**Product brief: horizontal tee for ladder cable tray**

**Who needs it and why**
- Electrical contractors running cables over roofs and under ceilings. They need a fitting that lets cables leave a straight run into a branch at 90°, in the same plane.

**Must fit our straight trays**
- Inside width 228.6 mm at all three openings; sides 101.6 mm high.
- Splice plates lie outside, on faces 235 mm apart. They are slightly curved, and their bolts draw them flush on a straight or a curved face.
- At each side's end, three 10 mm holes for 3/8-16 ribbed-neck bolts, put in from the cable side: two 19 mm from the end, 28.6 and 79.4 mm above the base; one 44.4 mm from the end, 54 mm above the base.
- Covers, hold-down clips and earth clamps need flat top and bottom faces 25.4 mm wide, 279.4 mm over both sides.

**Targets**
- Turning cables bent no tighter than 240 mm radius.
- At most 850 mm along the run and 600 mm across it; smaller is better.
- At most 4 kg, for one person to lift overhead.
- Cable depth at least 55 mm everywhere.
- Rungs at most 230 mm apart, along the run and along the branch.
- No sharp edge against a cable.

**Loads**
- 75 kg/m of cable on run and branch, plus 890 N at the middle of any one rung, without lasting bend. Assume that only the splices carry the tee.
- Earth fault of 25 kA for 0.1 s, through the frame.

**Environment**
- Rain, sun and plant-room air; no repainting.

**Business**
- 2,000 a year. A middle-priced product: cost matters, but so does a sound joint.
- We are a metal tray maker with presses, laser cutting, saws, machining centres, lathes, bending and rolling machines, and welding bays. Suppliers offer extrusions, tube, castings, mouldings, fasteners and coatings.

# The design

## What the loads come to

The run is 762 mm long in the layout below, and the branch adds 267 mm beyond the run's width. At 75 kg/m that is 75 × 1.029 × 9.81 = 757 N of cable, taken as 750 N. Eight tubes share it, about 94 N each. The 890 N point load therefore governs every rung.

The 4 kg limit settles the metal. This frame weighs 3.25 kg in aluminium; the same sizes in steel would weigh 9.4 kg, and half the thickness would still be 4.7 kg. Bare aluminium also needs no paint and leaves the joints conducting.

## Turning the cables in a short fitting

| Choice | Options | Decision |
|---|---|---|
| Corner | One 45° facet, or a curve | Curve: a facet leaves two kinks, where a cable has no controlled radius |
| Radius at the cable face | 240, 267 or 305 mm | 267 mm: 240 has no margin; 305 adds 76 mm of length that these cables don't need |
| Ends of the curve | Straight tangents, or none | None: tangents long enough for the bolt pattern, about 50 mm each, make the tee 862 mm long |
| Branch mouth | Cantilevered rungs, or a cross tube | Cross tube |
| Rung joints | All welded, or swaged where possible | Nine swages, seven welds |

The splice plates follow a curved web, so the arcs can run right to the openings. The tee measures 228.6 + 2 × 266.7 = 762 mm along the run, and 520.7 mm across it with the flange.

The sides are channels with their flanges pointing outward. The flanges take covers, clips and clamps, and the cable side stays plain. The neighbours fix the section: 101.6 mm high, 25.4 mm flanges, a 3.2 mm web. Its corners are rounded to 1 mm.

## The missing side at the branch

Of the five run rungs, the middle one has no rail at its far end, and its two neighbours would meet the curved webs only after 339 mm, at 54° from square. As cantilevers reaching 228.6 mm, with the point load halfway, they would see (890 × 114.3 + 94 × 114.3) / 939 = 120 MPa at the web. The rung alloy yields at 110 MPa.

A cross tube carries them instead. It can't lie on the line of the missing rail, because there the curved webs run parallel to it. I set it 55 mm into the branch. It then spans 437 mm between the webs, and the inner rungs reach 284 mm to its axis.

The tube is 28.6 mm across with a 4.8 mm wall. With pinned ends and both loads, the bending moment is 110,000 N·mm and the section modulus 1,838 mm³, which gives 60 MPa. Welds soften the tube to a yield of about 95 to 105 MPa. A plain rung tube here would reach 104 MPa from the point load alone.

## Rungs and the cable bed

Rungs are 25.4 mm tube with a 2.5 mm wall. The longest spans 305 mm. With pinned ends its moment is 890 × 305 / 4 + 94 × 305 / 8 = 71,400 N·mm. Divided by 812 mm³ for the flattened section, that is 88 MPa. A 1.5 mm wall would reach 112 MPa even before flattening.

Each rung is pressed to a flat about 20 mm wide, which spreads the cable's weight. It stays round for 10 mm next to the webs and then slopes down over another 10 mm. The flats lie 33.8 mm above the base. The cross tube sits 5.9 mm lower than the rungs, so its crown is level with them.

Five run rungs stand at 165.1 mm pitch, the outer ones 50.8 mm from the openings. Four would give 220 mm, just inside the limit, but would open up the area where cables turn. In the branch, two rungs and the cross tube stand at 74 mm pitch, starting 63.5 mm from the opening. One branch rung would satisfy the limit; the second halves the gap after the bend.

## Holding the tubes without lumps under the splice plates

Welding all sixteen tube joints would soften the straight rail and mean sixteen beads to dress. Where a tube meets the web nearly square, I swage it:

- The tube slides through a 26 mm hole.
- A folded bead, 29 mm across, forms against the cable side.
- The tube swells into the hole, and its mouth flares into a 90° countersink, flush outside.

Bead and flare trap the web from both sides. The worst swaged joint is 14° from square; its flare still overlaps the hole by more than 1 mm all round.

The long branch rung meets the webs at 31° and the cross tube at 52°, too oblique for the swaging die. They pass through the webs, end in flush mitres and are TIG welded from the open outer side. The inner rungs are coped onto the cross tube and welded.

Swaging stretches the tube's outside from 25.4 to 29 mm, or 14%. That calls for 6061-T4, which stretches at least 16%. T6 is guaranteed only about 10%, so it could split. The 14% is girth alone. The bead also folds the 2.5 mm wall round a 0.5 mm inside radius, which bends its outer skin by about 2.5 / (2 × 0.5 + 2.5) = 71%, so the fold as drawn is likely to crack.

## Making eleven pieces at 2,000 a year

| Piece | Count | Material | Process and what it asks |
|---|---|---|---|
| Straight rail | 1 | 6063-T6 | Saw the extrusion; cut all holes and countersink the tube holes in one set-up |
| Curved rails | 2 | 6061-T4 | Roll the same section, saw quarter turns, then drill in a jig; holes follow their tubes |
| End rungs, short branch rung | 3 | 6061-T4 | Saw; swage and flatten in the frame; spare length for bead and flare |
| Inner rungs | 3 | 6061-T4 | Saw, mill the cope, swage and flatten, weld |
| Long branch rung | 1 | 6061-T4 | Saw with mitres, flatten in the frame, weld |
| Cross tube | 1 | 6061-T6 | Saw with mitres, weld |

One extrusion die serves all three rails. Building the curved rails from cut flanges and rolled webs would add four long seams to each tee. Press tools for the holes would not pay at this volume. Extrusions and tube are bought; splice plates, bolts and clips belong to the tray run.

## Closing the frame

1. Clamp the left curved rail in a flat fixture.
2. Push in the two branch rungs and the cross tube.
3. Slide the right curved rail onto their other ends.
4. Seat the inner rungs on the cross tube and push the end rungs into the curved rails.
5. Slide the straight rail over the five run rungs and square the openings.
6. Swage nine ends, press seven flats, then lay seven welds.
7. Dress the welds flush, and check widths and continuity.

## Check against the brief

| Target | Verdict |
|---|---|
| Fits the trays: 228.6 mm inside, 101.6 mm high, hole pattern, flanges | Met as designed; the fixture must hold the widths |
| Bend radius 240 mm | Met by the rail face: 266.7 mm; cables must be tied clear of the 6 mm beads near its ends |
| 850 × 600 mm | Met: 762 × 521 mm |
| 4 kg | Met: 3.25 kg |
| Cable depth 55 mm | Met: 67.8 mm over the flats, 61.7 mm over the beads |
| Rung pitch 230 mm | Met along the run (165.1 mm) and along the branch (74 mm); a turning cable can span more, as noted below |
| No sharp edges | To be inspected: beads and rail corners are rounded, but the rims of the oblique holes need deburring on the cable side, and the welds need dressing |
| Cable load plus 890 N | Met for the tubes by calculation: 88 of 110 MPa in the rungs, 60 of at least 95 in the cross tube. Rail webs to be tested, above all near the splice bolts |
| 25 kA for 0.1 s | Even if one 180 mm² rung takes it all, at 139 A/mm², it warms by only about 35 K; joints to be tested |
| Outdoors without repainting | No coating to renew; service life to be tested |
| Middle price | Not costed |

These weak spots remain:

- The radius is below the 305 mm at which NEMA VE 1's series begins, so stiffer cables need another fitting.
- The swage uses 14% of a guaranteed 16% stretch. Tube batches need checking. Before release, the bead needs a wider fold or annealed tube ends, then trial swages cut open to look for cracks.
- A cable turning just beside the middle rung can span more than 250 mm before it meets the cross tube. It needs tying on both sides. The buyer has yet to say whether the 230 mm limit covers turning cables; if it does, another support must go in between the inner rungs.
- The cross tube stays round, so cables bear on a narrower line there than on the rung flats.
- With pinned ends, the longest rung has a margin of only 1.25 on yield.

design.py (build123d, millimetres) builds the pieces and their assembly, and ends with product, the parts list, where each made piece names the folder of its shop programs. Its other words: joins: how the copies of a body hold; order: each copy with the way it comes from, and how far; stands: false if it is held, hung or bolted down; mounted: what a wall, door or bench holds; part_of: the larger machine; carries: the load of its use; yearly: how many are made in a year; spec: the ratings, loads, sizes and flows of such a product; tools: tool points with their payload.

FILE: design.py
"""Horizontal tee for aluminium ladder cable tray, with swaged tubular rungs."""
from functools import partial
from math import copysign, cos, sin, sqrt

from build123d import *

INCH = 25.4

# Layout
WIDTH = 9 * INCH  # NEMA VE 1 inside width, at all three openings
RADIUS = 10.5 * INCH  # cable face of the curved rails; tighter than the 12 in at which NEMA VE 1's radii begin
LENGTH = WIDTH + 2 * RADIUS
DEPTH = WIDTH + RADIUS  # from the straight web to the branch opening
RUNG_Z = 1 * INCH
RUN_SETBACK = 2 * INCH  # from a run opening to its first rung
RUN_PITCH = (LENGTH - 2 * RUN_SETBACK) / 4
RUN_X = [i * RUN_PITCH for i in range(-2, 3)]
BRANCH_SETBACK, BRANCH_PITCH = 2.5 * INCH, 74
SHORT_Y, LONG_Y, CROSS_Y = (BRANCH_SETBACK + i * BRANCH_PITCH for i in range(3))  # from the branch opening

# Rail section
HEIGHT = 4 * INCH
FLANGE = 1 * INCH
WEB = INCH / 8  # web and flanges
CORNER = 1  # the extrusion die rounds every corner

# Splice holes, in which the ribbed necks of 3/8-16 bolts (ASME B18.5) bite: (from the rail's end, above its base).
# This tray's splice plates are slightly curved, and the bolts draw them flush on a straight or a curved web alike,
# so the arcs run to the rails' ends without tangents, and the holes stand square to the web.
SPLICE_D, SPLICE_Z, SPLICE_EDGE, SPLICE_STEP = 10, 54, 19, 1 * INCH
SPLICE = [(SPLICE_EDGE, SPLICE_Z - SPLICE_STEP), (SPLICE_EDGE, SPLICE_Z + SPLICE_STEP), (SPLICE_EDGE + SPLICE_STEP, SPLICE_Z)]

# Rungs
TUBE_D = 1 * INCH
RUNG_WALL = 2.5
RUNG_HOLE = 26
FLAT_Z = 8.4  # from the axis up to the flat that cables lie on; the die leaves its creases rounded
FLAT_SPREAD = 0.5  # a side: the pressed tube keeps its wall and its girth
FLAT_LAND, FLAT_RAMP = 10, 10  # round tube next to a web, then the slope down to the flat
COPE_EAR = 7.5  # from the cross tube's axis to the blunt end of a coped rung

# Cross tube
CROSS_D = 9 / 8 * INCH  # stouter than a rung: it carries the inner rungs and is softened by their welds
CROSS_WALL = 3 / 16 * INCH
CROSS_HOLE = 29  # along the tube, so it is oval in the web
CROSS_DROP = CROSS_D / 2 - FLAT_Z  # below the rungs' axes, so that its crown is level with their flats
CROSS_Z = RUNG_Z - CROSS_DROP

# Swaged joint: a folded bead inside the web, a neck that fills the hole, and a flare in a countersink outside,
# which ends flush and leaves the web smooth for the splice plate
SWAGE_D = 29  # over bead and flare
CREASE = 1  # between the two walls of the fold
BEAD_W, BEAD_R = 2 * RUNG_WALL + CREASE, 1.5
BELL_D = 23.5  # mouth of the bore
OVERRUN = 30  # how far stock and cutters run past a web


def arc_reach(offset, depth=0):
    """How far a curved web, at a depth behind its cable face, lies from its centre along a line that passes it at this offset."""
    return sqrt((RADIUS - depth)**2 - offset**2)


def half_span(y, depth=0):
    """Half the distance between the curved webs, y from the branch opening."""
    return LENGTH / 2 - arc_reach(y, depth)


END_SPAN = DEPTH - arc_reach(RUN_SETBACK)
INNER_SPAN = DEPTH - CROSS_Y


def channel(plane=Plane.XY):
    """The rail's section: cable face on the plane's y axis, flanges toward -x."""
    with BuildSketch(plane) as section:
        Rectangle(FLANGE, HEIGHT, align=(Align.MAX, Align.MIN))
        with Locations((-WEB, WEB)):
            Rectangle(FLANGE, HEIGHT - 2 * WEB, align=(Align.MAX, Align.MIN), mode=Mode.SUBTRACT)
        fillet(section.vertices(), CORNER)
    return section.sketch


def flare(mouth, d):
    """A 90 degree cone that is d across on a web's outer face."""
    with BuildPart(mouth) as cone:
        Cone(d / 2 - WEB, d / 2 + WEB, 2 * WEB)
    return cone.part


STRAIGHT_SPLICES = [(side * (LENGTH / 2 - s), z) for side in (-1, 1) for s, z in SPLICE]


def make_straight_rail():
    with BuildPart() as rail:
        extrude(channel(Plane((0, 0, 0), x_dir=(0, -1, 0), z_dir=(-1, 0, 0))), LENGTH / 2, both=True)
        with BuildSketch(Plane.XZ):
            with Locations(*STRAIGHT_SPLICES):
                Circle(SPLICE_D / 2)
            with Locations(*[(x, RUNG_Z) for x in RUN_X]):
                Circle(RUNG_HOLE / 2)
        extrude(amount=-WEB, mode=Mode.SUBTRACT)
        for x in RUN_X:
            add(flare(Plane((x, WEB, RUNG_Z), z_dir=(0, 1, 0)), SWAGE_D), mode=Mode.SUBTRACT)
    return rail.part


def curved_rail_holes(hand):
    """The holes as (plane, diameter), and the countersinks' planes; each plane's z points out of the metal."""
    def across(y, z, depth=0):
        return Vector(hand * arc_reach(y, depth), y, z)

    def along(depth=0):
        return Vector(hand * RUN_SETBACK, arc_reach(RUN_SETBACK, depth), RUNG_Z)

    def radial(at):
        return Plane(at, z_dir=(at.X, at.Y, 0))

    holes = [(radial(across(RADIUS * end(s / RADIUS), z)), SPLICE_D) for end in (sin, cos) for s, z in SPLICE]
    # A welded tube lies on the floor of its hole; a swaged one is swelled to fill it
    tubes = [(SHORT_Y, RUNG_Z, RUNG_HOLE), (LONG_Y, RUNG_Z + (RUNG_HOLE - TUBE_D) / 2, RUNG_HOLE),
             (CROSS_Y, CROSS_Z + (CROSS_HOLE - CROSS_D) / 2, CROSS_HOLE)]
    holes += [(Plane(across(y, z), z_dir=(hand, 0, 0)), d) for y, z, d in tubes]
    holes.append((Plane(along(), z_dir=(0, 1, 0)), RUNG_HOLE))
    return holes, [radial(at).reverse() for at in (across(SHORT_Y, RUNG_Z, WEB), along(WEB))]


def curved_rail(hand):
    """A quarter turn of the channel about the origin, flanges toward the centre; hand is 1 left, -1 right."""
    holes, sinks = curved_rail_holes(hand)
    with BuildPart() as rail:
        start = Plane((hand * RADIUS, 0, 0), x_dir=(hand, 0, 0), z_dir=(0, -hand, 0))
        revolve(channel(start), Axis((0, 0, 0), (0, 0, hand)), 90)
        for place, d in holes:
            with Locations(place):
                Hole(d / 2, OVERRUN)
        for mouth in sinks:
            add(flare(mouth, SWAGE_D), mode=Mode.SUBTRACT)
    return rail.part


def make_left_curved_rail():
    return curved_rail(1)


def make_right_curved_rail():
    return curved_rail(-1)


def straight_room(near, far):
    """The room between two depths behind the straight rail's cable face, which lies at a rung's x = 0."""
    with BuildPart() as room:
        with Locations((-near, 0)):
            Box(far - near, HEIGHT, HEIGHT, align=(Align.MAX, Align.CENTER, Align.CENTER))
    return room.part


def curved_room(centre, near, far):
    """The room between two depths behind a curved rail's cable face."""
    with BuildPart() as room:
        with Locations(centre):
            Cylinder(RADIUS - near, HEIGHT)
            Cylinder(RADIUS - far, HEIGHT, mode=Mode.SUBTRACT)
    return room.part


# A web as a tube along x meets it: its room, and the plane on its outer face where the tube's mouth lies
STRAIGHT_WEB = straight_room, Plane((-WEB, 0, 0), z_dir=(-1, 0, 0))


def curved_web(x, y):
    at = Vector(x - copysign(arc_reach(y, WEB), x), 0, 0)
    return partial(curved_room, (x, y)), Plane(at, z_dir=Vector(x, y, 0) - at)


def branch_webs(y):
    return [curved_web(side * LENGTH / 2, -y) for side in (-1, 1)]


def pipe(d, bore, start, end):
    """A length of tube along x that runs past both places."""
    with BuildPart() as tube:
        with BuildSketch(Plane.YZ.offset(start - OVERRUN)):
            Circle(d / 2)
            Circle(bore / 2, mode=Mode.SUBTRACT)
        extrude(amount=end - start + 2 * OVERRUN)
    return tube.part


def flattened_rod(start, end, depth=0):
    """The outside of a rung, or its bore at a wall's depth: round at both ends, and pressed flat between."""
    r, flat = TUBE_D / 2 - depth, FLAT_Z - depth
    wide, first, last = r + FLAT_SPREAD, start + FLAT_LAND, end - FLAT_LAND
    with BuildPart() as rod:
        with BuildSketch():
            Polygon((end + OVERRUN, 0), (end + OVERRUN, r), (last, r), (last - FLAT_RAMP, wide),
                    (first + FLAT_RAMP, wide), (first, r), (start - OVERRUN, r), (start - OVERRUN, 0), align=None)
        revolve(axis=Axis.X)
        with BuildSketch(Plane.XZ):
            Polygon((first, wide), (first + FLAT_RAMP, flat), (last - FLAT_RAMP, flat), (last, wide),
                    (last, TUBE_D), (first, TUBE_D), align=None)
        extrude(amount=TUBE_D, both=True, mode=Mode.SUBTRACT)
    return rod.part


def collar(d, start, end, room, rounded=None):
    """A ring on a rung that follows the web; the rim of its first (0) or last (-1) face may be rounded."""
    with BuildPart() as ring:
        add(pipe(d, TUBE_D / 2, start, end))
        add(room, mode=Mode.INTERSECT)
        if rounded is not None:
            face = ring.faces().filter_by(lambda face: face.inner_wires()).sort_by(Axis.X)[rounded]
            fillet(face.outer_wire().edges(), BEAD_R)
    return ring.part


def rung(start, end, *webs):
    """A flat-topped tube along x, swaged into the webs that are given: the first at its start, the second at its end."""
    with BuildPart() as tube:
        add(flattened_rod(start, end))
        for (room, mouth), inner in zip(webs, (-1, 0)):
            add(collar(SWAGE_D, start, end, room(-BEAD_W, 0), inner))
            add(collar(RUNG_HOLE, start, end, room(0, 2 * WEB)))
            add(flare(mouth, SWAGE_D))
            add(room(WEB, 3 * OVERRUN), mode=Mode.SUBTRACT)
        add(flattened_rod(start, end, RUNG_WALL), mode=Mode.SUBTRACT)
        for room, mouth in webs:
            add(collar(SWAGE_D - 2 * RUNG_WALL, start, end, room(-RUNG_WALL - CREASE, -RUNG_WALL)), mode=Mode.SUBTRACT)
            add(flare(mouth, BELL_D), mode=Mode.SUBTRACT)
    return tube.part


def end_rung(hand):
    return rung(0, END_SPAN, STRAIGHT_WEB, curved_web(DEPTH, -hand * RUN_SETBACK))


def make_left_end_rung():
    return end_rung(1)


def make_right_end_rung():
    return end_rung(-1)


def coped(stock):
    """An inner rung's seat on the cross tube."""
    with BuildPart() as tube:
        add(stock)
        split(bisect_by=Plane.YZ.offset(INNER_SPAN - COPE_EAR), keep=Keep.BOTTOM)
        with Locations(Plane.XZ * Pos(INNER_SPAN, -CROSS_DROP)):
            Hole(CROSS_D / 2, TUBE_D)
    return tube.part


def make_inner_rung():
    """Its flat runs right out to the cross tube's crown."""
    return coped(rung(0, INNER_SPAN + OVERRUN, STRAIGHT_WEB))


def make_short_branch_rung():
    return rung(-half_span(SHORT_Y), half_span(SHORT_Y), *branch_webs(SHORT_Y))


def mitred(stock, y):
    """A tube too oblique for a swage: it passes through both curved webs, and ends flush to be welded from outside."""
    with BuildPart() as tube:
        add(stock)
        for room, mouth in branch_webs(y):
            split(bisect_by=mouth, keep=Keep.BOTTOM)
    return tube.part


def make_long_branch_rung():
    return mitred(rung(-half_span(LONG_Y), half_span(LONG_Y)), LONG_Y)


def make_cross_tube():
    return mitred(pipe(CROSS_D, CROSS_D - 2 * CROSS_WALL, -half_span(CROSS_Y), half_span(CROSS_Y)), CROSS_Y)


BACK, FRONT = WIDTH / 2, WIDTH / 2 - DEPTH  # y of the straight web and of the branch opening

if __name__ == "__main__":
    inner_rung = make_inner_rung()
    run_places = [Location((x, BACK, RUNG_Z), (0, 0, -90)) for x in RUN_X]
    assembly = Compound(children=[
        Location((0, BACK, 0)) * make_straight_rail(),  # Straight rail-1
        Location((-LENGTH / 2, FRONT, 0)) * make_left_curved_rail(),  # Left curved rail-1
        Location((LENGTH / 2, FRONT, 0)) * make_right_curved_rail(),  # Right curved rail-1
        run_places[0] * make_left_end_rung(),  # Left end rung-1
        *[place * inner_rung for place in run_places[1:-1]],  # Inner rung
        run_places[-1] * make_right_end_rung(),  # Right end rung-1
        Location((0, FRONT + CROSS_Y, CROSS_Z)) * make_cross_tube(),  # Cross tube-1
        Location((0, FRONT + LONG_Y, RUNG_Z)) * make_long_branch_rung(),  # Long branch rung-1
        Location((0, FRONT + SHORT_Y, RUNG_Z)) * make_short_branch_rung(),  # Short branch rung-1
    ])

RAIL_ALLOY = "aluminium 6063-T6"
FORMING_ALLOY = "aluminium 6061-T4"  # used as formed; it stretches 16 % at least, a swage asks 14 % and a curved flange 8 %
CROSS_ALLOY = "aluminium 6061-T6"  # yields at 105 MPa beside a weld; both loads together give 61 there at most
CABLE_LOAD = 750  # newtons: 75 kg/m over the run and the branch
POINT_LOAD = 890  # newtons: 200 lb at the middle of one rung
BED_Z = RUNG_Z + FLAT_Z  # cables lie on this plane
SPLICE_FACE = "curved splice plate, three 3/8 in ribbed-neck bolts"
CURVED = ["Left curved rail-1", "Right curved rail-1"]
RAILS = ["Straight rail-1", *CURVED]
ENDS = ["Left end rung-1", "Right end rung-1"]
INNER = ["Inner rung-1", "Inner rung-2", "Inner rung-3"]
OBLIQUE = ["Long branch rung-1", "Cross tube-1"]
BRANCH = ["Short branch rung-1", *OBLIQUE]


def made(names, material, **more):
    return {name: {"folder": name.lower().replace(" ", "_"), "material": material, "finish": "aluminium", **more} for name in names}


product = {
    "name": "Ladder cable tray horizontal tee",
    "yearly": 2000,
    "part_of": "ladder cable tray run",
    "stands": False,
    "mounted": RAILS,  # bolted at their ends to the next trays; plates and bolts belong to the run
    "pieces": {
        **made(["Straight rail"], RAIL_ALLOY),
        **made(["Left curved rail", "Right curved rail"], FORMING_ALLOY),
        **made(["Cross tube"], CROSS_ALLOY),
        **made(["Left end rung", "Right end rung", "Inner rung", "Long branch rung", "Short branch rung"], FORMING_ALLOY, set=True),
    },
    "joins": [
        # Each stake is a swage, with a bead inside the web and a flush flare outside it
        *[[tube, "Straight rail-1", "stake"] for tube in ENDS + INNER],
        *[[tube, rail, "stake"] for tube, rail in zip(ENDS, CURVED)],
        *[["Short branch rung-1", rail, "stake"] for rail in CURVED],
        # TIG welds all round, dressed flush at the webs' outer faces and on the cable bed; beads not drawn
        *[[tube, rail, "weld"] for tube in OBLIQUE for rail in CURVED],
        *[[tube, "Cross tube-1", "weld"] for tube in INNER],
    ],
    "order": [  # a fixture sets the widths; after the last step the rungs are swaged and flattened, then the welds laid
        {"put": ["Left curved rail-1"]},
        {"put": BRANCH, "from": [1, 0, 0], "travel": 60},
        {"put": ["Right curved rail-1"], "from": [1, 0, 0], "travel": 60},
        {"put": INNER + ENDS, "from": [0, 1, 0], "travel": 60},
        {"put": ["Straight rail-1"], "from": [0, 1, 0], "travel": 60},
    ],
    "carries": [{"on": [*ENDS, *INNER, *BRANCH], "newtons": CABLE_LOAD}],
    "spec": {
        "size": [LENGTH, DEPTH + FLANGE, HEIGHT],
        "grams": 3250,
        "mates": [
            *[["Straight rail-1", SPLICE_FACE, [side * LENGTH / 2, BACK, SPLICE_Z], [side, 0, 0]] for side in (-1, 1)],
            *[[rail, SPLICE_FACE, [side * LENGTH / 2, -BACK, SPLICE_Z], [side, 0, 0]] for side, rail in zip((-1, 1), CURVED)],
            *[[rail, SPLICE_FACE, [side * WIDTH / 2, FRONT, SPLICE_Z], [0, -1, 0]] for side, rail in zip((-1, 1), CURVED)],
            *[[rail, "bottom flange on a support"] for rail in RAILS],
            *[[rail, "top flange in an earth clamp"] for rail in RAILS],  # a jumper needs no hole and no splice bolt
        ],
        "swap": {"pull": [0, 0, 1], "grip": "Cross tube-1", "release": "splice bolts", "live": False, "tools": True},
        "ka": 25,  # earth fault for 0.1 s; the frame carries no running current
        "watts_lost": 0,
        "cooling": "open air",
        "loads": [
            {"on": "Cross tube-1", "newtons": POINT_LOAD, "way": [0, 0, -1], "at": [0, FRONT + CROSS_Y, BED_Z]},
            {"on": "Inner rung-2", "newtons": POINT_LOAD, "way": [0, 0, -1], "at": [0, BACK - INNER_SPAN / 2, BED_Z]},
            {"on": "Long branch rung-1", "newtons": POINT_LOAD, "way": [0, 0, -1], "at": [0, FRONT + LONG_Y, BED_Z]},
        ],
    },
}
